**Hand-over note: remote control tracked flail mower**

I visited a plant-hire group that rents machines to contractors who clear road embankments, dykes and orchard banks. Walk-behind mowers slide there and take the operator along. They want a mower driven by radio, with the operator standing clear of the bank. They would take 300 a year.

What they need:

- **Cut:** 1,000 mm wide, through tall grass and light brush. Cutting height set by remote from 20 to 150 mm. The head should ride over a 40 mm bump without the operator's help.
- **Banks:** climb and cross 30 degrees, and stand there with everything switched off.
- **Pace:** at least 3.5 km/h on the flat.
- **Working time:** two hours between fills. There is no mains on site; everything arrives in a van.
- **Transport:** their trailers take 2,200 mm length, 1,400 mm width and 650 kg. The covered ones have 1,000 mm of headroom.
- **Stopping:** a stop button on the machine and loss of radio signal must each halt the tracks and shut the machine down. One failed contact in the button must not defeat it.
- **Electrics:** if there is a heavy on-board supply, make it 48 V. Their yard has chargers and test gear for that.

It works outdoors in wet grass, dust, mud and flying stones. A different user has it every week, so it gets knocked. Cutting parts wear fastest, and the yard wants to change them with hand tools.

They will pay about 14,000 euros. That leaves us roughly 9,000 for parts and labour, with no room for expensive tooling at this volume.

How it is built, and by whom, is open.

# The design

## What a 30 degree bank demands

The parts estimate is 480 kg. I carry 550 kg through the sums, which is nearer to the total of sheet and bought weights. With 7 % rolling resistance the bank pulls 550 × 9.81 × (sin 30 + 0.07 cos 30) = 3.0 kN.

Across the slope, with tracks 830 mm apart and the tipping edge taken at a track's middle, the centre of gravity must stay below 415 / tan 30 = 719 mm. So the batteries lie on the hull floor and the engine's shaft is at 303 mm.

## Two hours without mains

I assume 9 kW on average.

| Option | At the brief's limits | Result |
|---|---|---|
| Batteries only | 18 kWh: about 510 kg of lead-acid at 35 Wh/kg, or 4,500 euros of lithium at 250 euros/kWh | Too heavy, or half the cost aim |
| Petrol engine, all hydraulic | A quarter lost between pump and motor: 14 kW becomes 10.5 | Weaker cut, hoses to a moving head |
| Petrol engine, belts to the flails, electric tracks | Tracks take about 3 kW | Chosen |

An 18 kW V-twin drives the rotor through a centrifugal clutch. It also turns a 6 kW generator for the 48 V rail. Four 12 V, 45 Ah lead-acid blocks buffer it; lithium of that size would take 540 euros of the 9,000.

The tank holds 446 × 181 × 161 mm = 13.0 litres. At 0.35 kg/kWh, 9 kW burns 4.2 litres an hour.

## Driving a rotor that rises and falls

One belt from engine to rotor can't work. The track stands between hull and head end, and the shaft distance changes by 16 mm over the lift.

Instead, a countershaft lies on the lift axis. The hull belt ends on it and the head belt starts from it, so neither changes length. It passes through a hollow trunnion of 40 mm bore. Its guard tube clears the track's tread by 12 mm.

The rotor turns at 3,600 × 125/140 × 118/132 = 2,873 rpm. The head belt runs at 19.9 m/s, so 14 kW is a pull of 705 N, or 44 N on each of 16 ribs. A ribbed belt is thin enough to bend backwards round its idler.

## Flails that a hire yard can change

Twenty stations stand 49.4 mm apart, so the knife tips span 19 × 49.4 + 61.6 = 1,000 mm; at 49 mm they would miss the cut by 7. Each has one straight and two bent knives on an M10 bolt. A bent pair sweeps 62 mm, so neighbours overlap. Tips reach 162 mm radius and 49 m/s. Three 80 g knives pull about 2.5 kN on their bolt, 22 MPa in double shear. Knives are ground on both edges and can be turned round. The bolt at the right end can't come out in the head: it needs 34 mm and has 20 to the end plate. It must be fitted the other way round, head inward.

Neighbouring stations are at least 75 degrees apart, so they don't strike together. The rotor enters from below through slots in the head's end plates; a bolted cover shuts each slot.

The end knives pass 12 mm from the end plates. The rotor's bearings are therefore held by button heads 6.6 mm high, which leave 5 mm; hexagon heads would leave less than 1. The flap's skirts are trimmed near the hinges after folding and stay 6 mm outside the tips' circle; at full depth they would reach 26 mm into it.

## Torque and force, axis by axis

The sprocket's 11 teeth at 60 mm pitch give 105 mm radius.

| Axis | Needs | Has |
|---|---|---|
| Each sprocket, climbing | 3.03 kN × 0.105 / 2 = 159 N m | 190 N m rated to 50 rpm, 300 peak |
| Each sprocket, holding | 142 N m | Motor brake 8 × 30 = 240 N m |
| Head lift | 120 kg at 0.4 m: 470 N m | 6,000 N × 131 mm = 786 N m |
| Flap | 15 kg at 0.18 m: 26 N m | (2,000 − 450) N × 28 mm = 43 N m |

Each 1.5 kW motor drives a 30:1 worm reducer. At 70 % efficiency the worm may run back, so spring-applied brakes do the holding.

The drive shaft is 42CrMo4. At 300 N m, the 21 mm left under the reducer's keyway sees 165 MPa. Bearings stand on both sides of the sprocket, so the shaft doesn't carry it overhung.

The lift cylinder's rear pin lies in a 36 mm slot. Rising ground pushes it back. From its lowest place the head can then turn up by 13.7 degrees. The rear end of the skids' flat soles, 145 mm ahead of the lift axis and 234 below it, rises by 145 × sin 13.7 + 234 × (1 − cos 13.7) = 41 mm, and their front by 95. A 25 mm slot would free the rear end by only 28, and a 40 mm bump would lift the machine's nose. The cylinder's rear eye has a 60 mm neck, so that its body stays about 5 mm clear of the lugs when the pin is right back. Gas struts press the flap down, the rod lifts it, and when shut it rests on stops rather than on the rod.

## Materials and processes at 300 a year

A press tool at 30,000 euros would add 100 euros to each machine for one cover in the first year. Flat blanks, folds and welds need no such tool, so the covers are faceted.

| Pieces | Material | Process | What it asks |
|---|---|---|---|
| Hull tub, engine bed, head shell | S235, 4 mm | Laser, fold, weld | Straight bends |
| Hull sides; head end plates | S355, 4 and 6 mm | Laser, weld | Doublers at the axles |
| Lift arms and lugs | S355, 15 mm | Laser; arms bored | Bush seats cut small first |
| Rotor | S355 tube and stubs | Saw, turn, weld | Journals ground after welding, then balanced |
| Knives, sprockets | C45 | Laser, harden | Flat blanks; one bend in some knives |
| Cage | S235 tube, 25 × 2.5 | Bend, notch, weld | One bend radius |
| Covers | DC01, 2 mm | Laser, fold | Few welded corners |

Engine, generator, motors, reducers, bearings, pulleys and actuators are catalogue units.

## Leads, fuel and the stop circuit

Most leads to the front run along the right hull wall in grommeted combs. The flap's lead follows the lift cylinder and loops over to the head. A weighted pick-up on a limp hose follows the petrol on a slope, and a well round the filler drains spills through the floor.

One contact of the stop button breaks the relay coils, the other their loads. Either opens the main contactor, so that the brakes close, and shuts off the fuel. Pressing the button also earths the ignition. The receiver's outputs drop without a signal.

## Building and servicing

Reducers, shafts and tracks go on the welded hull first. The head, with its rotor and flap, is pinned on after them. Engine and generator drop into keyhole slots, slide forward to take their belts and are pushed back to tighten them. Shelves, tank, cage and covers follow.

The lower rear panel carries no leads, so it comes away freely and the batteries are lifted out over the sill.

## Check against the brief

| Target | Verdict |
|---|---|
| 1,000 mm cut | Met: knife tips span 19 × 49.4 + 61.6 = 1,000; tall grass and light brush to be tested |
| 20 to 150 mm height | Met: 12 to 167 |
| 40 mm bump | Met by the sum, with 3 mm to spare: at their lowest the soles hang 2 mm off the ground, and their rear end can rise by 41 more, their front by 95; to be tested |
| 30 degrees | Motor torque and brakes suffice straight up, to 2 km/h; sharp turns missed, see below; reducer rating and centre of gravity to be worked out; grip on wet grass, turning, crossing and engine oil supply to be tested |
| 3.5 km/h | Met: 100 rpm gives 3.96 |
| Two hours | About three by the sum; to be tested |
| 2,200 × 1,400 × 1,000 mm | Met: about 1,980 × 1,221 × 896 |
| 650 kg | About 550 estimated; to be weighed |
| Stops | Missed for the rotor, which coasts; for tracks and engine two channels are provided, to be tested |
| 48 V | Met: four 12 V blocks in series feed the tracks; their brakes get 24 V from the drive, and the rest is on 12 V |
| 9,000 euros | Not costed, so parts and labour have to be priced; folded covers, catalogue units and lead-acid serve it |
| Knives changed with hand tools | Missed at the right end until its bolt is reversed |
| Wet, dust, mud, stones, knocks | Not shown: the control box is IP65, but drive, contactor and fuses behind the rear panel's open slots need covers; spray, knocks and thrown stones to be tested |

Weak spots, all open:

- The rotor coasts after a stop. Before release it needs a spring-applied brake, closed by the stop circuit; the model doesn't have one. Its place, its torque for a short stop, its heat, what keeps it from turning, and its relay and lead have to be worked out.
- One track alone would need 318 N m on the bank, above its peak. Sharp turns there are out until motors and reducers are stronger; the buyer has to be asked if wide ones would do.
- The head belt's rating is an estimate, and may fall slightly short at the heaviest load. If the maker's figure confirms that, belt and pulleys must be wider.
- Mud can pack into the 12 mm between tread and shaft guard. It needs a scraper or a wider gap.
- The lift has no position sensor; the operator judges height by eye. Unless the buyer agrees to that, one must be added.

design.py (build123d, millimetres) builds the pieces and their assembly, and ends with product, the parts list, where each made piece names the folder of its shop programs. Part 1 of 6:

FILE: design.py
"""Radio-controlled tracked flail mower, 1000 mm cut. The front is -y;"left" is the machine's own, +x."""
import math
from functools import cache

from build123d import *


UP = (Align.CENTER, Align.CENTER, Align.MIN)
DOWN = (Align.CENTER, Align.CENTER, Align.MAX)
SIDES = (1, -1)
CLEAR = {5: 5.5, 6: 6.6, 8: 9, 10: 11, 12: 13.5, 14: 15.5, 16: 17.5}
PITCH = {3: 0.5, 4: 0.7, 5: 0.8, 6: 1, 8: 1.25, 10: 1.5, 12: 1.75, 14: 2, 16: 2}
CLINCH = {4: (5.4, 7.9, 2), 5: (6.35, 8.7, 2), 6: (8.75, 11, 4)}  # shank, body, height
WELD_NUT = {8: (14, 6.5, 10.5, 0.9), 14: (22, 11, 16.8, 1.4)}  # DIN 929: flats, height, and the centring collar
SKIN = 2  # all covers
PLATE = 4  # hull and head shell
LUG_T = 6
TAB_T = 8  # tapped M8
HEAVY = 15

# Hull. Outlines are (y, z) or (y, z, corner radius).
HULL_IN = 314
HULL_OUT = HULL_IN + PLATE
FLOOR_Z, HULL_FRONT, HULL_REAR = 60, 45, 1050
FLOOR_TOP = FLOOR_Z + PLATE
WALL_TOP, SILL = 285, 200  # the batteries come out over the rear wall's sill
HULL_OUTLINE = [(-70, FLOOR_Z - 4, 30), (HULL_REAR + 4, FLOOR_Z - 4, 8), (HULL_REAR + 4, 215, 4), (HULL_REAR - 4, 240, 4), (HULL_REAR - 4, 628, 10), (680, 628, 60), (150, 480, 30),
                (108, 330, 10), (52, 330, 4), (20, 300, 10), (-158, 300, 40), (-158, 170, 40), (-95, 140, 30)]
TUB_SECTION = [(HULL_FRONT, WALL_TOP), (HULL_FRONT, 110), (HULL_FRONT + 45, FLOOR_Z), (HULL_REAR, FLOOR_Z), (HULL_REAR, SILL)]
BED_Z, BED_HALF, BED_Y, WEB_Y = 170, 160, (100, 790), 192  # the engine bed and its web under the lift's anchor
SHELF_Y, SHELF_Z, SHELF_T, SHELF_LIP = (805, 1000), (420, 580), 3, 36  # shelves for electrics and tank
SHELF_BOLTS = [(y, z - 23) for z in SHELF_Z for y in (SHELF_Y[0] + 20, SHELF_Y[1] - 20)]
VENT_D, VENT_AT, VENT_PITCH, VENT_COLUMNS, VENT_ROWS = 11, (250, 312), (16, 14), 19, 13  # cooling air: in on the left, out on the right
DUCT, DUCT_X, DUCT_T, DUCT_MOUTH = [(232, 495), (562, 495), (562, 188), (336, 188), (232, 300)], 236, 1.5, 204  # from the left vents to the engine's fan

# Undercarriage
TRACK_X, TRACK_W, TRACK_PITCH, TRACK_LINKS = 415, 150, 60, 44
CARCASS, TREAD, HORN_H, HORN_X = 14, 16, 22, (10, 22)
TREAD_BAR = [(4, 11), (-4, 20), (-4, 30), (4, 42), (-4, 54), (-4, 64), (4, 74)]  # the wavy crest of one bar, along and across the track
WHEEL_R, WHEEL_SINK, WHEEL_T, WHEEL_GAP = 78, 0.5, 8, 48  # the rims sink into the rubber
WHEEL_Z = TREAD + CARCASS + WHEEL_R
WHEEL_Y = (-30, 218, 466, 714, 975)
TAKE_UP = 16  # travel of the rear idler each way
SPROCKET_Y, SPROCKET_Z, SPROCKET_T, TEETH = 665, 298, 15, 11
SPROCKET_R = round(TEETH * TRACK_PITCH / math.tau - CARCASS / 2)
SPROCKET_PCD, SPROCKET_PILOT, FLANGE_D, FLANGE_T, CARRIER_X = 100, 60, 120, 10, (366, 440)
SHAFT_D, SHAFT_STEP, SHAFT_COLLAR, SHAFT_X = 40, 25, 45, (172, 536)  # in the sprocket, in the reducer, and between them
FIT = 0.02  # off a shaft in a bought bore
GUARD_PLATE_X, GUARD_PLATE_T = 480, 5
GUARD_PLATE_OUT = GUARD_PLATE_X + GUARD_PLATE_T
STAYS = [(273, 204), (455, 258), (815, 255)]
AXLE_BAR, AXLE_D, AXLE_THREAD, AXLE_PROUD = 28, 20, 16, 26
HUB_D, HUB_L, BALL_D, BALL_RACE, BALL_W = 55, 100, 47, 28.6, 14  # bearing 6204
SLEEVE_D, SLEEVE_BORE = 28, 20.5
DOUBLER_D, STAY_DOUBLER_D = 90, 70  # they spread the axles' and stays' moments into the hull
DOUBLER_OUT = HULL_OUT + LUG_T
PAD_D, PAD_T, PAD_SPIGOT, PAD_BORE, PAD_PCD = 180, 8, (115, 9), 70, 90  # pilots of the reducer's flange and of the bearing UCFC205
REDUCER_BOLTS, REDUCER_CENTRES, REDUCER_NECK, REDUCER_RATIO = 106, 63, 95, 30  # size 63 with output flange FA
REDUCER_FACE, REDUCER_FLANGE = 82, 10
REDUCER_X = HULL_IN - REDUCER_FACE
MOTOR_SIDE, MOTOR_L, MOTOR_PCD, BRAKE, ENCODER = 110, 253, 130, (103, 45), (88, 40)
JACK_LUG, JACK_LUG_T, JACK_REACH, JACK_L = (22, 26), 10, 9, 60  # tension screws
JACK_Y = WHEEL_Y[-1] - HUB_D / 2 - TAKE_UP - JACK_LUG_T - 1
JACK_WINDOW = (44, 40)

# Flange bearing units UCF, and the round, piloted UCFC205: side, hub, bolt square, bolt hole, flange, height, middle, bore, seat, ring length, short end, outer ring width, rim
UCF = {205: (115, 66, None, 12, 7, 21, 10, 25, 52, 34.1, 14.3, 17, 33.7), 206: (108, 80, 83, 12, 14, 31, 18, 30, 62, 38.1, 15.9, 19, 39.7),
       207: (117, 90, 92, 14, 16, 34, 19, 35, 72, 42.9, 17.5, 20, 46.1), 208: (130, 100, 102, 16, 16, 36, 21, 40, 80, 49.2, 19, 21, 51.8)}

# Cage: the centre line of a rail, (y, z)
TUBE_D, TUBE_WALL, TUBE_BEND = 25, 2.5, 50
RAIL_X = HULL_IN - LUG_T - TUBE_D / 2
TAB_W, TAB_HOLE, TAB_END, TAB_SINK = 30, 32.5, 44, 4
RAIL_REAR = HULL_REAR - LUG_T - TUBE_D / 2
RAIL = [(20, 296), (108, 556), (724, 795), (RAIL_REAR, 741), (RAIL_REAR, 585)]
HOOP_Y, HOOP_Z, HOOP_HALF = 745, 883, 192
FOOT = (84, 32)
FOOT_HOLES = (42, 68)
FOOT_AT = [((16, 298), 1), ((RAIL_REAR + 10, 590), -1)]  # lower corner at the rail, and the way that the foot points
CROSS_Y, CROSS_REAR_Z = 830, 650
POST_D, POST_L = 16, 21

# Covers
PANEL_IN, PANEL_EDGE, SEAM = 13.5, 52.5, 0.15  # from the rail's axis; half the gap of a welded corner
WING_TURN, WING_W = 38, 62
WINDOW_HALF, WINDOW_TOP = 50, 44  # below the panel's top edge
BELT_NOTCH = (102, 36)
SIDE_TABS = [(0, 186), (1, 78), (1, 335), (1, 590), (2, 42), (2, 262)]  # rail run and distance along it
FRONT_TABS = [(0, 86), (0, 205)]
REAR_TAB_X, REAR_TABS_Z, REAR_LOW = RAIL_X - 27.5, (612, 684), (280, SILL - 20)
SWITCH_TABS = [(side * 45, CROSS_REAR_Z + 27.5) for side in SIDES]
PEAK_OUT = (428, 674, 578)  # the side panels' outermost point
HOOD_HINGE, HOOD_HINGE_X, HOOD_HINGE_SIZE = (716, 808), 156, (60, 40, 4)  # length, open width, axis over the leaves' backs
HOOD_SLOPE, COVER_SLOPE, HOOD_OPEN = 8.2, 3.9, 53.5
HOOD_TOP_HALF, HOOD_BROW_HALF, HOOD_TOP_L = 268, 213, 495
HOOD_NOSE, HOOD_CHIN, HOOD_CORNER = (90, 648), (232, 74, 586), (278, 112, 578)
NOTCH_X, NOTCH_Y = -102, 184
LATCH_AT, LATCH_HOLE, LATCH_SCREWS, LATCH_DEEP = 0.53, (64, 100), (84, 122), 16
PADDLE_AXIS, PADDLE_TURN = (-25, -7), 30
STAY_X, STAY_FOOT, STAY_HEAD = 120, (730, 690), (-290, -42)  # the hood's gas spring, on the cage and on the hood
HATCH, HATCH_AT, FILLER_AT, FILLER_D = (180, 132), 190, 199, 108
HATCH_HINGE_L = 40  # length along the pin
HATCH_HINGE_W = 40  # width, open flat
HATCH_HINGE_T = 5  # leaf thickness
HATCH_HINGE_K = 11  # barrel diameter
HATCH_HINGE_PIN = 5  # pin diameter
HATCH_HINGE_HAND = 1  # 1 left: the fixed leaf at the left, seen from the front with the longer barrel at the bottom; -1 right
HATCH_HINGE_SPLIT = 24.8  # length of the fixed leaf's barrel
HATCH_HINGE_PX = 25  # screw pitch across the pin
HATCH_HINGE_PY = 25  # screw pitch along the pin
HATCH_HINGE_HOLE = 4.3  # screw hole
HATCH_HINGE_SINK = 8.6  # countersink diameter
LAMP_AT = (80, 305)

# Head. Its outlines are (u, w): from the lift axis, with the skids flat on the ground.
PIVOT_Y, PIVOT_Z, LIFT, LIFT_MAX = -90, 236, 20, 24.3
HEAD_IN, END_T = 512, 6
HEAD_OUT = HEAD_IN + END_T
ROTOR = (-363, -62)
BELT_SLOPE = math.degrees(math.atan2(-ROTOR[1], -ROTOR[0]))
ROOF_W, BACK_U, END_BOTTOM = 119, -183, -226
SHELL_SECTION = [(-396, ROOF_W), (-283, ROOF_W), (BACK_U + PLATE, 42), (BACK_U + PLATE, -150), (-204, -214)]
END_FRONT = [(-162, END_BOTTOM, 8), (-365, END_BOTTOM, 300), (-575, -203, 120), (-660, -165, 60), (-793, -22, 25), (-792, 18, 20), (-720, 55, 30), (-465, 117, 60), (-352, 202, 20), (-275, 128, 40), (-166, 66, 40)]
END_REAR = {1: [(-98, 22, 30), (-98, -195, 20)], -1: [(50, 72, 30), (72, -48, 30), (-98, -120, 30), (-98, -195, 20)]}
EYE, EYE_D = (-352, 165), 24
CHEEK_BOLTS = [(-713, -6), (-700, -54), (-682, -100)]
SKID_BOLTS = [(-612, -164), (-163, -208)]
CHEEK = [(-738, 40, 8), (-500, 96, 8), (-470, -208, 8), (-572, -198, 60), (-655, -161, 40), (-712, -100, 30)]
SKID_T, SOLE_W = 5, 50
SOLE = [(-100, -220), (-145, -234), (-375, -234), (-535, -215), (-652, -180)]  # the underside
SKID_TOP = [(-640, -138, 10), (-590, -146, 20), (-345, -192, 200), (-150, -190, 15), (-106, -166, 6)]
BEAM, BEAM_WALL, BEAM_W = 50, 3, 5
ARM_X, ARM_R, TRUNNION_D, BUSH_OD, TRUNNION_BORE = 283, 45, 50, 55, 40  # hitch
LUG_X = (ARM_X - 1 - HEAVY, ARM_X + HEAVY + 1)
TOP_PIN, ANCHOR, LIFT_PIN_D, LIFT_FORK = (-243, 176), (105, 335), 16, 23
FLOAT, FLOAT_PLAY = 36, 0.5  # the anchor's slot lets the ground lift the soles' rear end by 41 and their front by 95; end play of the pin in it
FLAP_HINGE, FLAP_RISE, FLAP_DROOP, FLAP_L, FLAP_HALF, FLAP_T, FLAP_SKIRT = (-401, ROOF_W + 10), 10, 9, 322, 504, 4, 42
FLAP_RANGE = (-33, 17)  # the rod's stroke of 40
FLAP_STOP, FLAP_STOP_AT = (40, 20, 10), -280  # the shut flap lies on these, so that brush does not load its rod
FLAP_HINGE_X, FLAP_HINGE_W = (-450, -78, 78, 450), 104
ROOF_SCREWS, LEAF_SCREWS = [(-40, 24), (40, 24)], [(-38, -42), (38, -42), (0, -74)]
STRUT_X, STRUT_FORK, ROD_FORK, PIN_D = (-385, -150, 150, 385), 11, 18, 8
STRUT_L, STRUT_STROKE, STRUT_TUBE, STRUT_ROD = 385, 150, 18, 8
FLAP_PIN, ROOF_PIN = (-300, 42), (-364, 176)
RIBS, RIB_PITCH, RIDGE_AT, RIDGE, RIDGE_HALF = 11, 84, -125, (20, 3), FLAP_HALF - 12  # the ridge is an angle, its corner up
TUBE_OD, TUBE_ID, ROTOR_HALF, STUB_D, STUB_SPIGOT = 76.1, 66.1, 490, 35, (65.8, 30)  # the journals are ground true on the welded rotor
WEIGHTS, WEIGHT = [(470, -140), (-470, 150)], (52, 55, 8)
FLAIL_R, FLAIL_PITCH, FLAIL_FORK, FLAIL_FOLD = 78, 49.4, 14, 135
FLAIL_ANGLES = (-85, 140, -15, 60, -115, 155, 75, -10, 125, -65, -165, 0, -165, 25, -130, 80, -90, -170, -25, 85)  # from plumb toward the front; neighbours stand 75 or more apart
KNIFE_W, KNIFE_T, KNIFE_L, KNIFE_KNEE, KNIFE_TURN, KNIFE_BEND, KNIFE_BEVEL, KNIFE_LAND = 30, 4, 84, 44, 33, 8, 35, 1
BUSH_D = 16
ROTOR_SLOT, DOUBLER_T = 46, 3  # the rotor goes in from below
ROTOR_BEARING_X = HEAD_OUT + DOUBLER_T

# Drive line. Pulleys by pitch diameter: SPA in the hull, ribbed PK on the head.
CRANK = (390, BED_Z + 133)
ENGINE_FACE, ENGINE_BASE = -110, (188, 274, 14)
ENGINE_FEET = [(x, CRANK[0] + y) for x in (-78, 78) for y in (-122, 122)]
DYNAMO, DYNAMO_PCD, DYNAMO_FACE, BRACKET_TOE, BRACKET_HALF = (664, 285), 130, -98, -145, 80
DYNAMO_FEET = [(BRACKET_TOE + 16, DYNAMO[0] + y) for y in (-60, 60)]
ENGINE_TRAVEL, DYNAMO_TRAVEL, KEYHOLE_D = (-25, 28, 48), (-20, 47, 67), 24  # in the bed's slots: to put a belt on, to take it up, and to the keyholes
BED_JACKS, BED_JACK_L = [(-88, CRANK[0] - ENGINE_BASE[1] / 2, ENGINE_TRAVEL[1]), (-110, DYNAMO[0] - BRACKET_HALF, DYNAMO_TRAVEL[1])], 80  # x, the face that it pushes, take-up
PULLEY_COVER = [(HULL_FRONT, 116), (HULL_FRONT, 152), (-130, 152), (-176, 200), (-176, 275), (-130, 322), (130, 350)]  # its roof runs on under the front panel
PULLEY_COVER_X, PULLEY_COVER_Z, CHEEK_POSTS = (-227, -135), 131, [(-12, 198), (-12, 262)]
CLUTCH_PD, COUNTER_PD, OUT_PD, ROTOR_PD, CRANK_PD, DYNAMO_PD = 125, 140, 118, 132, 112, 100
MAIN_BELT_X, DYNAMO_BELT_X, HEAD_BELT_X, PULLEY_W, PULLEY_BORE = -177, -131.5, -591, 50, 28
COUNTER_D, COUNTER_SEAT, COUNTER_BAR = 30, 68, 32  # the bearings' seats, h7, their length, and the bar between them
IDLER, IDLER_D, IDLER_TRAVEL, HEAD_RIBS = (-108, -41), 70, (-17, 20), 16
HEAD_RIM_W, HEAD_WEB = 60, 12  # the rims of the head's pulleys and idler stand out past their hubs; the pulleys' web
COWL_X, COWL_CROWN, COWL_LEAN, COWL_RIM = -558, -642, 13, 5  # the belt guard, and the rim of its back plate
COWL = [(-92, 0), (-62, 66), (420, 95), (452, 0)]  # its upper half, along and across the belt line
COWL_TABS = [(0, -77), (1, 270)]  # the guard's wall, and the place along the belt line
COWL_POSTS = [(68, 44), (275, 44), (275, -62)]  # their bolts' heads stand clear of the belt's runs
GUARD_POST_L, SHIELD_D, SHIELD_GAP = -COWL_X - SKIN - HEAD_OUT, 106, 0.5  # a disc behind the back plate shuts the idler's slot

# Electrics and fuel
BLOCK, BLOCK_Y, STARTER, STARTER_AT = (120, 224, 170), 912, (77, 181, 170), (-243, 206)
TERMINAL_H, STOP = 8, (150, 20)
STRAP_T, STRAP_W, STRAP_FOOT, STRAP_HOLE = 3, 60, 42, 26
FOAM, FOAM_SQUEEZE = (470, 50, 10), 3
HOLD_DOWN, HOLD_DOWN_BOLTS, HOLD_DOWN_AT = (30, 220), 190, (STARTER_AT[0] + 12, STARTER_AT[1])  # clear of the terminals
TANK, TANK_AT, NECK_AT, NECK_D, NECK_H, OUTLET_Z = (450, 185, 165), (-40, 905), (40, 10), 50, 50, 132
WELL, WELL_SEAL, DRAIN_AT = (114.3, 2, 61), (126, FILLER_D, 10), (-275, 1012)  # what is spilt round the neck drains through the floor
TANK_FOOT, TANK_FEET, TANK_BOLTS = (516, 40, 3), 110, 486
BOX, BOX_AT, BOX_WALL, BOX_LID = (220, 150, 65), (-165, 905), 3, 10
BOX_EARS, BOX_SCREWS, GLANDS = BOX[0] + 22, (BOX[0] - 16, BOX[1] - 16), (-75, -45, -15, 15, 45, 75)
BOARD, BOARD_R, BOARD_HOLES, BOARD_T, BOARD_RISE, BOARD_X, RECEIVER_X = (144, 100), 3, (134, 90), 1.6, 10, -27, 72
BOARD_PLUGS = {"supply": (-56, -42), "engine": (-38, -42), "lift": (-8, -42), "flap": (20, -42), "contactor": (44, -42), "stop": (-55, 42), "pilot": (-19, 42), "lamp": (8, 42), "receiver": (66, 12)}
DRIVE, DRIVE_HOLES, DRIVE_AT = (130, 170, 55), (116, 150), (50, 905)
CONTACTOR_AT, FUSE_AT, DYNAMO_FUSE_AT, SHUNT_AT, SWITCHGEAR_HOLES = (155, 905), (208, 905), (246, 905), (284, 905), 90
ANL, MIDI, MIDI_AT = (34, 74, 28, 26, SWITCHGEAR_HOLES), (26, 42, 20, 13, 56), 42  # fuse holders: width, length, height, stud from the middle, screws
SHUNT = (28, *ANL[1:])
WALL_RUN, COMB_Y, COMB_W = 13 - HULL_IN, (212, 560), 26  # leads along the right wall
LOOM = {"earth": (418, 12), "engine": (436, 12), "feed": (454, 12), "lift": (472, 12), "flap": (493, 16)}  # height, and the grommet's hole
STOP_AT, ISOLATOR_AT, PILOT_AT, AERIAL_AT = (90, 705), (200, 500), (0, 705), (-150, 705)
TONGUE_Y, TONGUE_W = HULL_REAR - 10, 80  # of the control shelf; it carries the battery switch


def sin(degrees):
    return math.sin(math.radians(degrees))


def cos(degrees):
    return math.cos(math.radians(degrees))


def tan(degrees):
    return math.tan(math.radians(degrees))


def heading(a, b):
    return math.degrees(math.atan2(b[1] - a[1], b[0] - a[0]))


def ring(count, d, start=0, at=(0, 0)):
    """Points on a pitch circle."""
    return [(at[0] + d / 2 * cos(start + 360 * k / count), at[1] + d / 2 * sin(start + 360 * k / count)) for k in range(count)]


def square(side, turn=0, at=(0, 0)):
    """A square of four bolts."""
    return ring(4, side * math.sqrt(2), 45 + turn, at)


def corners(w, h, at=(0, 0)):
    return [(at[0] + i * w / 2, at[1] + k * h / 2) for i in SIDES for k in SIDES]


def contour(points, closed=True):
    """A wire through corners (x, y) or (x, y, radius)."""
    spots, runs, edges = [Vector(*p[:2]) for p in points], [], []
    for k, (p, b) in enumerate(zip(points, spots)):
        if len(p) < 3 or not p[2]:
            runs.append((b, b))
            continue
        u, v = (spots[k - 1] - b).normalized(), (spots[(k + 1) % len(spots)] - b).normalized()
        half = u.get_angle(v) / 2
        runs.append((b + u * (p[2] / tan(half)), b + v * (p[2] / tan(half))))
        edges.append(Edge.make_three_point_arc(runs[-1][0], b + (u + v).normalized() * (p[2] / sin(half) - p[2]), runs[-1][1]))
    edges += [Edge.make_line(a[1], b[0]) for a, b in zip(runs, runs[1:] + runs[:closed]) if (a[1] - b[0]).length > 1e-6]
    return Wire(edges)


def outline(points):
    face = Face(contour(points))
    return face if face.normal_at().Z > 0 else -face


def beside(points, gap):
    """The polyline that runs gap to the left of this one."""
    out = []
    for k, p in enumerate(points):
        before, after = heading(*points[max(k - 1, 0):][:2]), heading(*points[min(k, len(points) - 2):][:2])
        half = ((after - before + 180) % 360 - 180) / 2
        out.append((p[0] - gap * sin(before + half) / cos(half), p[1] + gap * cos(before + half) / cos(half)))
    return out


def bent_section(points, t, radius=None):
    """The section of a folded sheet: one face runs through the points, the metal lies to their left."""
    radius, other = radius or 1.25 * t, beside(points, t)
    lefts = [sin(heading(b, c) - heading(a, b)) > 0 for a, b, c in zip(points, points[1:], points[2:])]
    near = [points[0], *((*p, radius + t * left) for p, left in zip(points[1:], lefts)), points[-1]]
    far = [other[0], *((*p, radius + t * (not left)) for p, left in zip(other[1:], lefts)), other[-1]]
    return outline(near + far[::-1])


def facet_plane(facet, inside):
    """The plane of a facet, its normal outward."""
    a, b, c = (Vector(*p[:3]) for p in facet[:3])
    normal = (b - a).cross(c - a).normalized()
    return Plane(a, x_dir=b - a, z_dir=normal if normal.dot(a - Vector(inside)) > 0 else -normal)


def folded(facets, folds, inside, t=SKIN):
    """A faceted cover from the corners of its outer faces, (x, y, z) or (x, y, z, radius). folds: the pairs of facets that
    hang together by a bend of radius t; where other facets meet, the corner is left open by SEAM a side, to be welded."""
    planes = {name: facet_plane(facet, inside) for name, facet in facets.items()}
    hems = {}
    with BuildPart() as cover:
        for name, facet in facets.items():
            plane, lines = planes[name], []
            flat = [plane.to_local_coords(Vector(*p[:3])) for p in facet]
            way = math.copysign(1, sum(a.cross(b).Z for a, b in zip(flat, flat[1:] + flat[:1])))
            for k, (p, q) in enumerate(zip(facet, facet[1:] + facet[:1])):
                mate = next((m for m in facets if m != name and p in facets[m] and q in facets[m]), None)
                half = tan(plane.z_dir.get_angle(planes[mate].z_dir) / 2) if mate else 0
                back = 2 * t * half if {name, mate} in map(set, folds) else (t * half + SEAM) * bool(mate)
                along = (flat[(k + 1) % len(flat)] - flat[k]).normalized()
                lines.append((flat[k] + Vector(-along.Y, along.X) * way * back, along, mate))
            cut = [a + u * ((b - a).cross(v).Z / u.cross(v).Z) for (a, u, _), (b, v, _) in zip(lines[-1:] + lines, lines)]
            hems.update({(name, mate): [plane.from_local_coords(c) for c in (cut[k], cut[(k + 1) % len(cut)])] for k, (_, _, mate) in enumerate(lines)})
            with BuildSketch(plane):
                add(outline([(c.X, c.Y, *p[3:]) for c, p in zip(cut, facet)]))
            extrude(amount=-t)
        for a, b in folds:
            normal, start = planes[a].z_dir, hems[a, b][0]
            along = normal.cross(planes[b].z_dir).normalized()
            spans = [sorted((p - start).dot(along) for p in hems[pair]) for pair in ((a, b), (b, a))]
            first, last = max(s[0] for s in spans) + t, min(s[1] for s in spans) - t
            centre = start + along * first - normal * 2 * t
            with BuildSketch(Plane(centre, x_dir=normal, z_dir=normal.cross(along))):
                Polygon((t, 0), (2 * t, 0), (2 * t, last - first), (t, last - first), align=None)
            revolve(axis=Axis(centre, along), revolution_arc=normal.get_angle(planes[b].z_dir))
    return cover.part


def on_facet(a, b, c, y, z):
    """The point at y, z in the plane through a, b and c."""
    n = (Vector(b) - Vector(a)).cross(Vector(c) - Vector(a))
    return (a[0] - (n.Y * (y - a[1]) + n.Z * (z - a[2])) / n.X, y, z)


def flip(p):
    return (-p[0], *p[1:])


def between(a, b, f):
    return tuple(p + (q - p) * f for p, q in zip(a, b))


def spot(frame, *p):
    return tuple((frame * Pos(*p)).position)


def holes(d, points):
    """Round holes in the sketch that is open."""
    with Locations(*points):
        Circle(d / 2, mode=Mode.SUBTRACT)


def slots(d, travel, points, turn=0):
    with Locations(*points):
        SlotCenterToCenter(travel, d, rotation=turn, mode=Mode.SUBTRACT)


def half_section(profile):
    """A turned piece's profile, (diameter, z), as a face in the XZ plane."""
    return Plane.XZ * outline([(p[0] / 2, *p[1:]) for p in profile])


def tangents(wheels):
    """For a band that runs anticlockwise round wheels (x, y, r; r negative on its back): the normal's angle where it leaves each wheel."""
    return [heading(a, b) - math.degrees(math.acos((a[2] - b[2]) / math.dist(a[:2], b[:2]))) for a, b in zip(wheels, wheels[1:] + wheels[:1])]


def band(wheels, out=0):
    """The band's runs and arcs in order, out beyond the wheels."""
    leave, edges = tangents(wheels), []
    at = lambda w, angle: (w[0] + (w[2] + out) * cos(angle), w[1] + (w[2] + out) * sin(angle))
    for k, w in enumerate(wheels):
        wrap = (leave[k] - leave[k - 1]) % 360 - 360 * (w[2] < 0)
        edges += [Edge.make_three_point_arc(*(at(w, leave[k - 1] + wrap * f) for f in (0, 0.5, 1))), Edge.make_line(at(w, leave[k]), at(wheels[(k + 1) % len(wheels)], leave[k]))]
    return edges


def axial(side, x, y, z, turn=0):
    """A place whose z points along side * x, at side * x; its x is the product's y, turned about the product's x."""
    return Pos(side * x, y, z) * Rot(turn, 0, 0) * Location(Plane((0, 0, 0), x_dir=(0, 1, 0), z_dir=(side, 0, 0)))


def pair(x, t, y=0, z=0):
    """Left and right places of a plate that is drawn from x = 0 to t."""
    return [Pos(x, y, z), Pos(-x - t, y, z)]


def fork(x, gap, t):
    return [Pos(x + gap / 2, 0, 0), Pos(x - gap / 2 - t, 0, 0)]


def rail_frame(run, along, side=1, turn=0):
    """On a rail's axis: x points out of the cage, turned about the rail; z is the outer normal of a panel there."""
    angle = heading(RAIL[run], RAIL[run + 1])
    return Pos(side * RAIL_X, *RAIL[run]) * Rot(angle, 0, 0) * Pos(0, along, 0) * Rot(0, 0, 90 - 90 * side) * Rot(0, -turn, 0)


def rail_z(run, y):
    return RAIL[run][1] + (y - RAIL[run][0]) * tan(heading(RAIL[run], RAIL[run + 1]))


TURN_OVER = Rot(180, 0, 0)
HEAD = Pos(0, PIVOT_Y, PIVOT_Z) * Rot(-LIFT, 0, 0)
FLAP = Pos(0, *FLAP_HINGE) * Rot(FLAP_DROOP, 0, 0)  # in the head
BELT_LINE = Rot(BELT_SLOPE, 0, 0)  # in the head; -y runs from the lift axis to the rotor
HOOD = Pos(0, *HOOD_HINGE) * Rot(HOOD_SLOPE, 0, 0)
COVER = Pos(0, *HOOD_HINGE) * Rot(COVER_SLOPE, 0, 0)
LEAF_DROP = HOOD_HINGE_SIZE[2]
HOOD_HINGE_HOLES = [(side * HOOD_HINGE_X + x, 13) for side in SIDES for x in (-18, 18)]
BROW = spot(HOOD, HOOD_BROW_HALF, -HOOD_TOP_L, -LEAF_DROP)
LATCH = Pos(0, *between(HOOD_NOSE, BROW[1:], LATCH_AT)) * Rot(heading(HOOD_NOSE, BROW[1:]), 0, 0)
PANEL_LINE = beside(RAIL, SKIN - TAB_SINK)  # the outer face of the side panels' flanges
INSIDE = (0, 600, 300)
WHEELS = [(WHEEL_Y[0], WHEEL_Z, WHEEL_R), (WHEEL_Y[-1], WHEEL_Z, WHEEL_R), (SPROCKET_Y, SPROCKET_Z, SPROCKET_R)]
SPROCKET = (SPROCKET_Y, SPROCKET_Z)
PIVOT = (PIVOT_Y, PIVOT_Z)


# ---------------------------------------------------------------- covers

@cache
def make_hood():
    top, brow = spot(HOOD, HOOD_TOP_HALF, -3, -LEAF_DROP), BROW
    cheek = lambda y, z: on_facet(top, brow, HOOD_CORNER, y, z)
    heel, nose = cheek(top[1], top[2] - 14), cheek(*HOOD_NOSE)
    notch_z = HOOD_NOSE[1] + (NOTCH_Y - HOOD_NOSE[0]) * tan(heading(HOOD_NOSE, brow[1:]))
    notch_out, notch_in = flip(cheek(NOTCH_Y, notch_z)), (NOTCH_X, *HOOD_NOSE)
    facets = {
        "top": [top, flip(top), flip(brow), brow],
        "face": [flip(brow), brow, nose, notch_in, (NOTCH_X, NOTCH_Y, notch_z, 55), notch_out],
        "nose": [notch_in, nose, HOOD_CHIN, (NOTCH_X, *HOOD_CHIN[1:], 4)],
        "corner": [nose, HOOD_CORNER, HOOD_CHIN],
        "left": [top, brow, nose, HOOD_CORNER, heel],
        "right": [flip(top), flip(brow), notch_out, (*flip(between(HOOD_CORNER, heel, 0.16)), 6), flip(heel)]}
    with BuildPart() as hood:
        add(folded(facets, [("top", "face"), ("face", "nose"), ("nose", "corner"), ("top", "left"), ("top", "right")], INSIDE))
        with BuildSketch(Plane(LATCH)):
            RectangleRounded(*LATCH_HOLE, 8)
            with Locations(*corners(*LATCH_SCREWS)):
                Circle(CLEAR[5] / 2)
        extrude(amount=-SKIN, mode=Mode.SUBTRACT)
        with BuildSketch(Plane(HOOD).offset(-LEAF_DROP)):
            with Locations(*((x, -y) for x, y in HOOD_HINGE_HOLES)):
                Circle(CLEAR[5] / 2)
        extrude(amount=-SKIN, mode=Mode.SUBTRACT)
    return hood.part


@cache
def make_front_panel():
    wing = lambda along, out: spot(rail_frame(0, along, 1, 180 - WING_TURN), out, 0, TAB_SINK - SKIN)
    low, high = 4, math.dist(RAIL[0], RAIL[1]) - 18
    edge, crease = [(*wing(a, PANEL_IN + 1), 4) for a in (low, high)], [wing(a, WING_W) for a in (low, high)]
    window = lambda x, along, r: (x, *wing(along, WING_W)[1:], r)
    notch = lambda x, half, top, r: [window(x - half, low, 4), window(x - half, top, r), window(x + half, top, r), window(x + half, low, 4)]
    facets = {
        "front": [crease[0], crease[1], flip(crease[1]), flip(crease[0]), *notch(sum(PULLEY_COVER_X) / 2, BELT_NOTCH[0] / 2, BELT_NOTCH[1], 3), *notch(0, WINDOW_HALF, high - WINDOW_TOP, 18)],
        "left": [*crease, edge[1], edge[0]],
        "right": [flip(p) for p in (*crease, edge[1], edge[0])]}
    with BuildPart() as panel:
        add(folded(facets, [("front", "left"), ("front", "right")], INSIDE))
        with Locations(*(at * Pos(TAB_HOLE, 0, -TAB_SINK) for at in FRONT_TAB_PLACES)):
            Cylinder(CLEAR[8] / 2, 3 * SKIN, mode=Mode.SUBTRACT)
    return panel.part


def flange(p, out):
    return (RAIL_X + out, *p)


def louvres(plane, a, b, c, d, count, width):
    """Slots in a plane, whose ends are spaced evenly from a to b and from c to d."""
    with BuildSketch(plane) as vents:
        for k in range(count):
            p, q = (plane.to_local_coords(Vector(between(*ends, k / (count - 1)))) for ends in ((a, b), (c, d)))
            with Locations(Pos((p.X + q.X) / 2, (p.Y + q.Y) / 2) * Rot(0, 0, heading(tuple(p), tuple(q)))):
                RectangleRounded((q - p).length, width, 3)
    return vents.sketch


@cache
def make_left_front_side():
    foot, knee, peak = between(*PANEL_LINE[:2], 0.17), PANEL_LINE[1], between(*PANEL_LINE[1:3], 0.997)
    f, k, p = (flange(q, PANEL_EDGE) for q in (foot, knee, peak))
    waist = on_facet(k, p, PEAK_OUT, 300, 440)
    vent = lambda y, z: on_facet(f, k, waist, y, z)
    facets = {
        "main": [k, p, PEAK_OUT, waist],
        "vent": [f, k, waist, (*vent(140, 326), 6)],
        "top": [k, p, (*flange(peak, PANEL_IN), 3), flange(knee, PANEL_IN)],
        "front": [f, k, flange(knee, PANEL_IN), (*flange(foot, PANEL_IN), 3)]}
    with BuildPart() as panel:
        add(folded(facets, [("main", "vent"), ("main", "top"), ("vent", "front")], INSIDE))
        extrude(louvres(facet_plane(facets["vent"], INSIDE), vent(128, 512), vent(92, 388), vent(255, 437), vent(146, 356), 5, 13), amount=SKIN, both=True, mode=Mode.SUBTRACT)
        with Locations(*(rail_frame(*tab) * Pos(TAB_HOLE, 0, -TAB_SINK) for tab in SIDE_TABS if tab[0] < 2)):
            Cylinder(CLEAR[8] / 2, 3 * SKIN, mode=Mode.SUBTRACT)
    return panel.part


REAR_SIDE_TOP = [between(*PANEL_LINE[2:4], f) for f in (0.006, 1.05)]
REAR_SIDE_PEAK = (PEAK_OUT[0], PEAK_OUT[1] + 4, PEAK_OUT[2])
REAR_SIDE_HIP = on_facet(*(flange(q, PANEL_EDGE) for q in REAR_SIDE_TOP), REAR_SIDE_PEAK, HULL_REAR - 3, 630)
REAR_SIDE_TOE = (372, 1005, 335)


@cache
def make_left_rear_side():
    a, b = (flange(q, PANEL_EDGE) for q in REAR_SIDE_TOP)
    peak, hip, toe, heel = REAR_SIDE_PEAK, REAR_SIDE_HIP, REAR_SIDE_TOE, on_facet(REAR_SIDE_PEAK, REAR_SIDE_HIP, REAR_SIDE_TOE, HULL_REAR - 15, 335)
    vent = lambda y, z: on_facet(peak, hip, toe, y, z)
    facets = {
        "upper": [a, b, hip, peak],
        "lower": [peak, hip, (*heel, 6), (*toe, 6)],
        "top": [a, b, *((*flange(q, PANEL_IN), 3) for q in REAR_SIDE_TOP[::-1])]}
    with BuildPart() as panel:
        add(folded(facets, [("upper", "lower"), ("upper", "top")], INSIDE))
        extrude(louvres(facet_plane(facets["lower"], INSIDE), vent(770, 556), vent(975, 594), vent(1000, 386), vent(1020, 561), 7, 12), amount=SKIN, both=True, mode=Mode.SUBTRACT)
        with Locations(*(rail_frame(*tab) * Pos(TAB_HOLE, 0, -TAB_SINK) for tab in SIDE_TABS if tab[0] == 2)):
            Cylinder(CLEAR[8] / 2, 3 * SKIN, mode=Mode.SUBTRACT)
    return panel.part


@cache
def make_right_front_side():
    with BuildPart() as panel:
        add(mirror(make_left_front_side(), Plane.YZ, mode=Mode.PRIVATE))
    return panel.part


@cache
def make_right_rear_side():
    with BuildPart() as panel:
        add(mirror(make_left_rear_side(), Plane.YZ, mode=Mode.PRIVATE))
    return panel.part


COVER_SIDE = [spot(COVER, 298, 54, -LEAF_DROP), spot(COVER, 272, 332, -LEAF_DROP), (345, HULL_REAR + 8, 754)]
COVER_PLANE = facet_plane(COVER_SIDE, INSIDE)
COVER_TOP = COVER * Pos(0, 0, -LEAF_DROP)
HATCH_AXIS = HATCH_AT - HATCH[1] / 2 - 6
HATCH_PIN = COVER_TOP * Pos(0, HATCH_AXIS, SKIN + HATCH_HINGE_K / 2)
LID_HOLES, PAD_HOLES = ([(side * HATCH_HINGE_PY / 2, HATCH_AXIS + way * HATCH_HINGE_PX / 2) for side in SIDES] for way in SIDES)
TO_HOOP = Plane(HATCH_PIN).to_local_coords(Vector(0, HOOP_Y, HOOP_Z))
HATCH_OPEN = math.floor(10 * (heading((0, 0), (TO_HOOP.Y, TO_HOOP.Z)) - math.degrees(math.asin((TUBE_D - HATCH_HINGE_K) / 2 / TO_HOOP.length)))) / 10  # it leans on the hoop


def post_places():
    """Where the rear cover's underside lies on its posts: two on the crossbar, and one on each rail where a post of that length fits."""
    depth = lambda y: -COVER_PLANE.to_local_coords(Vector(RAIL_X, y, rail_z(2, y))).Z - SKIN - TUBE_D / 2 - POST_L - 0.6
    y = 900 - 100 * depth(900) / (depth(1000) - depth(900))
    seat, normal = tuple(Vector(RAIL_X, y, rail_z(2, y)) + COVER_PLANE.z_dir * (TUBE_D / 2 + POST_L + 0.6)), tuple(COVER_PLANE.z_dir)
    along = Plane(COVER).to_local_coords(Vector(0, *CROSSBAR_TOP)).Y
    return [*(COVER_TOP * Pos(side * 230, along, -SKIN) for side in SIDES), Location(Plane(seat, z_dir=normal)), Location(Plane(flip(seat), z_dir=flip(normal)))]


CROSSBAR_TOP = (CROSS_Y, rail_z(2, CROSS_Y))
FRONT_TAB_PLACES = [rail_frame(*tab, side, 180 - WING_TURN) * TURN_OVER for side in SIDES for tab in FRONT_TABS]
SIDE_TAB_PLACES = [rail_frame(*tab, side) for side in SIDES for tab in SIDE_TABS]
REAR_BOLTS = [(side * x, z) for side in SIDES for x, z in [*((REAR_TAB_X, z) for z in REAR_TABS_Z), REAR_LOW]]


@cache
def make_rear_cover():
    p, q, r = COVER_SIDE
    toe = tuple(Vector(p) + (Vector(r) - Vector(p)).normalized() * 14 + (Vector(r) - Vector(q)).normalized() * 9)
    tongue = [(*spot(COVER_TOP, 240, 3, 0), 5), (*spot(COVER_TOP, 240, 54, 0), 5)]
    facets = {
        "top": [p, q, flip(q), flip(p), flip(tongue[1]), flip(tongue[0]), *tongue],
        "rear": [q, r, flip(r), flip(q)],
        "left": [p, q, r, toe],
        "right": [flip(c) for c in (p, q, r, toe)]}
    with BuildPart() as cover:
        add(folded(facets, [("top", "rear"), ("top", "left"), ("top", "right")], INSIDE))
        with BuildSketch(Plane(COVER_TOP)):
            with Locations(*HOOD_HINGE_HOLES):
                Circle(CLINCH[5][0] / 2)
            with Locations((0, FILLER_AT)):  # reaches the fuel cap
                Circle(FILLER_D / 2)
            with Locations(*PAD_HOLES):
                Circle(CLINCH[4][0] / 2)
            with Locations(*LID_HOLES):  # room for the hatch's nuts
                Circle(5)
            with Locations(LAMP_AT):
                Circle(12.5 / 2)
        extrude(amount=-SKIN, mode=Mode.SUBTRACT)
        with Locations(*post_places()):
            Cylinder(CLEAR[8] / 2, 3 * SKIN, mode=Mode.SUBTRACT)
    return cover.part


@cache
def make_hatch():
    with BuildPart() as hatch:
        with BuildSketch():
            with Locations((0, HATCH_AT)):
                RectangleRounded(*HATCH, 6)
            holes(CLINCH[4][0], LID_HOLES)
            holes(22, [(0, FILLER_AT + 41)])  # for a finger; the cap breathes through it
        extrude(amount=SKIN)
    return hatch.part


@cache
def make_hinge_pad():
    with BuildPart() as pad:
        with BuildSketch():
            with Locations((0, PAD_HOLES[0][1])):
                RectangleRounded(HATCH_HINGE_L, 15, 3)
            holes(4.5, PAD_HOLES)
        extrude(amount=SKIN)
    return pad.part


def rear_sheet(way):
    """The back of the body, above the rear crossbar or below it."""
    half = [(HULL_IN - 4, REAR_LOW[1] - 18, 8), (HULL_IN - 4, 245, 15), (REAR_SIDE_TOE[0], 335, 15), (REAR_SIDE_HIP[0], REAR_SIDE_HIP[2], 15), (RAIL_X + PANEL_EDGE, 738, 8), (HULL_IN, 750, 8)]
    with BuildPart() as panel:
        with BuildSketch(Plane.XZ):
            add(outline(half + [flip(p) for p in half[::-1]]))
            holes(CLEAR[8], REAR_BOLTS + SWITCH_TABS)
            holes(22.3, [STOP_AT, PILOT_AT])
            holes(6.5, [AERIAL_AT])
            holes(46, [ISOLATOR_AT])
            slots(10, 150, [(x, z) for x in (-190, 0) for z in range(320, 541, 28)])
        extrude(amount=-SKIN)
        split(bisect_by=Plane.XY.offset(CROSS_REAR_Z + way), keep=Keep.TOP if way > 0 else Keep.BOTTOM)
    return panel.part


@cache
def make_rear_panel():  # no lead hangs on it: it comes off for the batteries and the fuses
    return rear_sheet(-1)


@cache
def make_switch_panel():
    return rear_sheet(1)


def cowl_corners(half):
    """The belt guard's corners on its crown and on its open side, in the belt line's frame."""
    return [(COWL_CROWN + h * tan(COWL_LEAN), -s, half * h) for s, h in COWL], [(COWL_X, -s, half * h) for s, h in COWL]


def cowl_tab_places():
    tabs = [(s, COWL[wall], heading(COWL[wall], COWL[wall + 1])) for wall, s in COWL_TABS]
    return [Pos(COWL_X, -s, half * (start[1] + (s - start[0]) * tan(slope))) * Rot(90 - 90 * half - half * slope, 0, 0) * Pos(0, 0, -SKIN) for half in SIDES for s, start, slope in tabs]


def on_belt_line(s, t):
    return spot(BELT_LINE, 0, -s, t)[1:]


COWL_TAB_HOLE = -14
BACK_POSTS = [on_belt_line(*p) for p in COWL_POSTS]
IDLER_SLOT = IDLER_TRAVEL[1] - IDLER_TRAVEL[0], [(IDLER[0], IDLER[1] + sum(IDLER_TRAVEL) / 2)], 90


@cache
def make_guard_back():
    rim = beside([*COWL, *((s, -t) for s, t in COWL[-2::-1]), COWL[1]], COWL_RIM)[1:-1]
    with BuildPart() as back:
        with BuildSketch(Plane.YZ):
            add(outline([(*on_belt_line(*p), COWL_RIM) for p in rim]))
            holes(48, [(0, 0)])
            holes(56, [ROTOR])
            holes(CLEAR[8], BACK_POSTS)
            slots(22, *IDLER_SLOT)
        extrude(amount=SKIN)
    return back.part


@cache
def make_belt_guard():
    facets, folds = {}, [((1, "crown"), (-1, "crown"))]
    for half in SIDES:
        crown, rim = cowl_corners(half)
        facets[half, "crown"] = crown
        for k in range(3):
            facets[half, k] = [crown[k], crown[k + 1], rim[k + 1], rim[k]]
            folds.append(((half, "crown"), (half, k)))
    with BuildPart() as guard:
        add(folded(facets, folds, (COWL_X, -200, 0)))
        with Locations(*(at * Pos(COWL_TAB_HOLE, 0, 0) for at in cowl_tab_places())):
            Cylinder(CLEAR[6] / 2, 3 * SKIN, mode=Mode.SUBTRACT)
    return guard.part


# ---------------------------------------------------------------- cage

@cache
def make_rail():
    with BuildPart() as rail:
        path = Plane.YZ * contour([RAIL[0], *((*p, TUBE_BEND) for p in RAIL[1:-1]), RAIL[-1]], closed=False)
        with BuildSketch(Plane((0, *RAIL[0]), z_dir=Vector(0, *RAIL[1]) - Vector(0, *RAIL[0]))):
            Circle(TUBE_D / 2)
            Circle(TUBE_D / 2 - TUBE_WALL, mode=Mode.SUBTRACT)
        sweep(path=path)
    return rail.part


COPE = 6  # a notched tube ends this far short of the axis that it sits on
HOOP_SLOPE = heading((RAIL_X, rail_z(2, HOOP_Y)), (HOOP_HALF, HOOP_Z))
HOOP_END = (RAIL_X + COPE * cos(HOOP_SLOPE), rail_z(2, HOOP_Y) + COPE * sin(HOOP_SLOPE))
HOOP = [HOOP_END, (HOOP_HALF, HOOP_Z, TUBE_BEND), (-HOOP_HALF, HOOP_Z, TUBE_BEND), flip(HOOP_END)]
HOOP_NOTCHES = [Pos(side * RAIL_X, 0, rail_z(2, HOOP_Y)) * Rot(heading(RAIL[2], RAIL[3]) - 90, 0, 0) for side in SIDES]


@cache
def make_hoop():
    with BuildPart() as hoop:
        with BuildSketch(Plane((HOOP_END[0], 0, HOOP_END[1]), z_dir=(cos(HOOP_SLOPE), 0, sin(HOOP_SLOPE)))):
            Circle(TUBE_D / 2)
            Circle(TUBE_D / 2 - TUBE_WALL, mode=Mode.SUBTRACT)
        sweep(path=Plane.XZ * contour(HOOP, closed=False))
        with Locations(*HOOP_NOTCHES):
            Cylinder(TUBE_D / 2, 2 * TUBE_D, mode=Mode.SUBTRACT)
    return hoop.part


CROSSBAR_GAP = 0.3


@cache
def make_crossbar():
    with BuildPart() as bar:
        with BuildSketch(Plane.YZ):
            Circle(TUBE_D / 2)
            Circle(TUBE_D / 2 - TUBE_WALL, mode=Mode.SUBTRACT)
        extrude(amount=RAIL_X - COPE, both=True)
        with Locations(*((side * (RAIL_X - CROSSBAR_GAP), 0, 0) for side in SIDES)):
            Cylinder(TUBE_D / 2, 2 * TUBE_D, mode=Mode.SUBTRACT)
    return bar.part


KNEE_TURN = heading(RAIL[0], RAIL[1]) - heading(RAIL[1], RAIL[2])
KNEE = Pos(0, *RAIL[1]) * Rot(heading(RAIL[1], RAIL[2]) + KNEE_TURN / 2, 0, 0) * Pos(0, 0, TUBE_BEND - TUBE_BEND / cos(KNEE_TURN / 2) - 0.4)
CROSSBAR_PLACES = [KNEE * Rot(-90, 0, 0), Pos(0, *CROSSBAR_TOP) * Rot(heading(RAIL[2], RAIL[3]) - 90, 0, 0), Pos(0, RAIL_REAR, CROSS_REAR_Z)]
TAB_START = round(math.sqrt((TUBE_D / 2) ** 2 - TAB_SINK ** 2), 1) + 0.1


@cache
def make_tab():  # under each panel bolt
    with BuildPart() as tab:
        with BuildSketch(Plane.XY.offset(-TAB_SINK)):
            add(outline([(TAB_START, -TAB_W / 2), (TAB_END, -TAB_W / 2, 6), (TAB_END, TAB_W / 2, 6), (TAB_START, TAB_W / 2)]))
            holes(8, [(TAB_HOLE, 0)])
        extrude(amount=-TAB_T)
    return tab.part


@cache
def make_foot():
    with BuildPart() as foot:
        with BuildSketch(Plane.YZ):
            with Locations((FOOT[0] / 2, 0)):
                RectangleRounded(*FOOT, 4)
            holes(CLEAR[8], [(y, 0) for y in FOOT_HOLES])
        extrude(amount=LUG_T)
    return foot.part


POST = [(0, -POST_L), (POST_D - 1, -POST_L), (POST_D, 0.5 - POST_L), (POST_D, -0.5), (POST_D - 1, 0), (0, 0)]


@cache
def make_post():
    with BuildPart() as post:
        revolve(half_section(POST), Axis.Z)
        Hole(8 / 2)
    return post.part

# ---------------------------------------------------------------- head

def end_plate(side):
    with BuildPart() as plate:
        with BuildSketch(Plane.YZ):
            add(outline(END_FRONT + END_REAR[side]))
            holes(EYE_D, [EYE])
            holes(CLEAR[10], CHEEK_BOLTS + SKID_BOLTS)
            holes(CLEAR[12], square(UCF[207][2], BELT_SLOPE, ROTOR))
            slots(ROTOR_SLOT, 200, [(ROTOR[0], ROTOR[1] - 100)], 90)
            if side < 0:  # for the countershaft and the belt's idler
                holes(CLEAR[10], square(UCF[206][2], BELT_SLOPE))
                holes(36, [(0, 0)])
                slots(CLEAR[12], *IDLER_SLOT)
        extrude(amount=END_T)
    return plate.part


@cache
def make_left_end_plate():
    return end_plate(1)


@cache
def make_right_end_plate():
    return end_plate(-1)


@cache
def make_shell():
    with BuildPart() as shell:
        with BuildSketch(Plane.YZ):
            add(bent_section(SHELL_SECTION[::-1], PLATE))
        extrude(amount=HEAD_IN, both=True)
        with Locations(*((x + dx, FLAP_HINGE[0] + dy, ROOF_W) for x in FLAP_HINGE_X for dx, dy in ROOF_SCREWS)):
            Hole(CLINCH[6][0] / 2, PLATE)
    return shell.part


@cache
def make_cheek():
    with BuildPart() as cheek:
        with BuildSketch(Plane.YZ):
            add(outline(CHEEK))
            holes(CLEAR[10], CHEEK_BOLTS + SKID_BOLTS[:1])
        extrude(amount=PLATE)
    return cheek.part


SOLE_BEND = 15


@cache
def make_skid_side():
    foot = beside(SOLE[::-1], SKID_T)
    with BuildPart() as side:
        with BuildSketch(Plane.YZ):
            add(outline([foot[0], *((*p, SOLE_BEND) for p in foot[1:-1]), foot[-1], *SKID_TOP[::-1]]))
            holes(CLEAR[10], SKID_BOLTS)
        extrude(amount=SKID_T)
    return side.part


@cache
def make_left_sole():
    path = SOLE[::-1]
    with BuildPart() as sole:
        with BuildSketch(Plane.YZ):
            add(bent_section(path, SKID_T, SOLE_BEND))
        extrude(amount=SOLE_W)
        for end, other, (wide, long) in ((path[0], path[1], (36, 80)), (path[-1], path[-2], (26, 30))):
            with BuildSketch(Plane(Pos(SOLE_W, *end) * Rot(heading(end, other), 0, 0))):
                Polygon((-wide, 0), (0, 0), (0, long), align=None)
            extrude(amount=SKID_T, both=True, mode=Mode.SUBTRACT)
    return sole.part


@cache
def make_right_sole():
    with BuildPart() as sole:
        add(mirror(make_left_sole(), Plane.YZ, mode=Mode.PRIVATE))
    return sole.part


FLAP_UNDER = -FLAP_RISE - FLAP_T


@cache
def make_flap():
    with BuildPart() as flap:
        with BuildSketch(Plane.XZ.offset(5)):
            add(bent_section([(FLAP_HALF, -FLAP_RISE - FLAP_SKIRT), (FLAP_HALF, -FLAP_RISE), (-FLAP_HALF, -FLAP_RISE), (-FLAP_HALF, -FLAP_RISE - FLAP_SKIRT)], FLAP_T))
        extrude(amount=FLAP_L - 5)
        with BuildSketch(Plane.YZ):  # the skirts run out toward the hinge
            Polygon((0, -FLAP_RISE - 10), (0, -FLAP_RISE - FLAP_SKIRT), (-200, -FLAP_RISE - FLAP_SKIRT), (-90, -FLAP_RISE - 10), align=None)  # clear of the knives
        extrude(amount=FLAP_HALF, both=True, mode=Mode.SUBTRACT)
        with Locations(*((x + dx, dy, -FLAP_RISE) for x in FLAP_HINGE_X for dx, dy in LEAF_SCREWS)):
            Hole(CLINCH[5][0] / 2, FLAP_T)
    return flap.part


@cache
def make_flap_rib():
    with BuildPart() as rib:
        with BuildSketch(Plane.YZ):
            add(outline([(4 - FLAP_L, FLAP_UNDER), (110 - FLAP_L, FLAP_UNDER), (110 - FLAP_L, FLAP_UNDER - 6), (12 - FLAP_L, FLAP_UNDER - 34, 14), (4 - FLAP_L, FLAP_UNDER - 12)]))
        extrude(amount=PLATE / 2, both=True)
    return rib.part


@cache
def make_flap_ridge():
    leg, wall = RIDGE
    with BuildPart() as ridge:
        with BuildSketch(Plane.YZ):
            Rectangle(leg, leg, align=Align.MIN)
            with Locations((wall, wall)):
                Rectangle(leg, leg, align=Align.MIN, mode=Mode.SUBTRACT)
        extrude(amount=RIDGE_HALF, both=True)
    return ridge.part


@cache
def make_flap_stop():
    with BuildPart() as stop:
        with BuildSketch(Plane.YZ):
            RectangleRounded(*FLAP_STOP[:2], 3, align=(Align.CENTER, Align.MAX))
        extrude(amount=FLAP_STOP[2])
    return stop.part


@cache
def make_flap_lug():
    y, z = FLAP_PIN
    with BuildPart() as lug:
        with BuildSketch(Plane.YZ):
            add(outline([(y - 17, -FLAP_RISE), (y + 92, -FLAP_RISE), (y + 92, 5 - FLAP_RISE), (y - 11, z + 23, 12)]))
            holes(PIN_D + 0.3, [FLAP_PIN])
        extrude(amount=LUG_T)
    return lug.part


@cache
def make_roof_lug():
    y, z = ROOF_PIN
    with BuildPart() as lug:
        with BuildSketch(Plane.YZ):
            add(outline([(y - 22, ROOF_W), (y + 50, ROOF_W), (y + 50, ROOF_W + 5), (y - 7, z + 36, 12)]))
            holes(PIN_D + 0.3, [ROOF_PIN])
        extrude(amount=LUG_T)
    return lug.part


# ---------------------------------------------------------------- undercarriage

GUARD_LIP = (68, 22, 50)  # where the outer plate is bent out, its lip and the angle


@cache
def make_left_track_plate():
    z, lip, angle = GUARD_LIP
    with BuildPart() as plate:
        with BuildSketch(Plane.YZ):
            add(Face(Wire(band(WHEELS, -7))))
            with Locations((0, z + 6)):
                Rectangle(3000, 200, align=(Align.CENTER, Align.MAX), mode=Mode.SUBTRACT)
            holes(SLEEVE_BORE, [(y, WHEEL_Z) for y in WHEEL_Y[:-1]])
            slots(SLEEVE_BORE, 2 * TAKE_UP, [(WHEEL_Y[-1], WHEEL_Z)])
            holes(CLEAR[16], STAYS)
            holes(WELD_NUT[14][2], square(UCF[208][2], 45, SPROCKET))
            holes(56, [SPROCKET])
            slots(14, 90, [(850, 152), (235, 141)])
            with Locations((JACK_Y - JACK_WINDOW[0], WHEEL_Z)):
                RectangleRounded(*JACK_WINDOW, 8, mode=Mode.SUBTRACT)
            for k in range(6):
                y, rise = 635 - 44 * k, 88 - 9.6 * k
                add(outline([(y + 12, 140), (y - 12, 140, 10), (y - 12 - 1.05 * rise, 140 + rise), (y + 12 - 1.05 * rise, 140 + rise, 10)]), mode=Mode.SUBTRACT)
        extrude(amount=GUARD_PLATE_T)
        with BuildSketch(Plane.XZ.offset(45 - WHEEL_Y[0])):
            add(bent_section([(0, z + 8), (0, z), (lip * sin(angle), z - lip * cos(angle))], GUARD_PLATE_T))
        extrude(amount=WHEEL_Y[0] - WHEEL_Y[-1] - 90)
    return plate.part


@cache
def make_right_track_plate():
    with BuildPart() as plate:
        add(mirror(make_left_track_plate(), Plane.YZ, mode=Mode.PRIVATE))
    return plate.part


def track_places(shift=0):
    """A place at each link, on the carcass's middle: x runs along the track, -y is outward. The first lies where the track meets the sprocket."""
    edges = band(WHEELS, CARCASS / 2)
    edges = edges[-2:] + edges[:-2]
    pitch, places = sum(e.length for e in edges) / TRACK_LINKS, []
    for link in range(TRACK_LINKS):
        s, k = (link + shift) * pitch, 0
        while s > edges[k].length:
            s, k = s - edges[k].length, k + 1
        way = edges[k] % (s / edges[k].length)
        places.append(Pos(edges[k] @ (s / edges[k].length)) * Rot(0, 0, heading((0, 0), tuple(way))))
    return places


@cache
def make_track():
    half = TRACK_W / 2
    with BuildPart() as bar:  # one bar of the tread
        for height, wide in ((CARCASS / 2 - 2, 13), (CARCASS / 2 + TREAD, 4.5)):
            with BuildSketch(Plane.XZ.offset(height)):
                Polygon(*((x + way * wide, z) for way in SIDES for x, z in TREAD_BAR[::way]), align=None)
        loft()
    with BuildPart() as horn:
        with BuildSketch(Plane.XY.offset(HORN_X[0])):
            Polygon((-15, CARCASS / 2 - 2), (15, CARCASS / 2 - 2), (6, CARCASS / 2 + HORN_H), (-6, CARCASS / 2 + HORN_H), align=None)
        extrude(amount=HORN_X[1] - HORN_X[0])
    with BuildPart() as track:
        with BuildSketch():
            add(Face(Wire(band(WHEELS, CARCASS))))
            add(Face(Wire(band(WHEELS))), mode=Mode.SUBTRACT)
        extrude(amount=half, both=True)
        with Locations(*track_places()):
            Box(30, 2 * CARCASS, SPROCKET_T + 3, mode=Mode.SUBTRACT)
        with Locations(*track_places(0.5), *(at * Rot(0, 180, 0) for at in track_places(0.5))):
            add(horn.part)
        with Locations(*track_places(0.5)):
            add(bar.part)
        with Locations(*track_places()):
            add(mirror(bar.part, Plane.XY, mode=Mode.PRIVATE))
        Box(3000, TREAD, TRACK_W, align=(Align.CENTER, Align.MAX, Align.CENTER), mode=Mode.SUBTRACT)  # flat where it stands
    return track.part
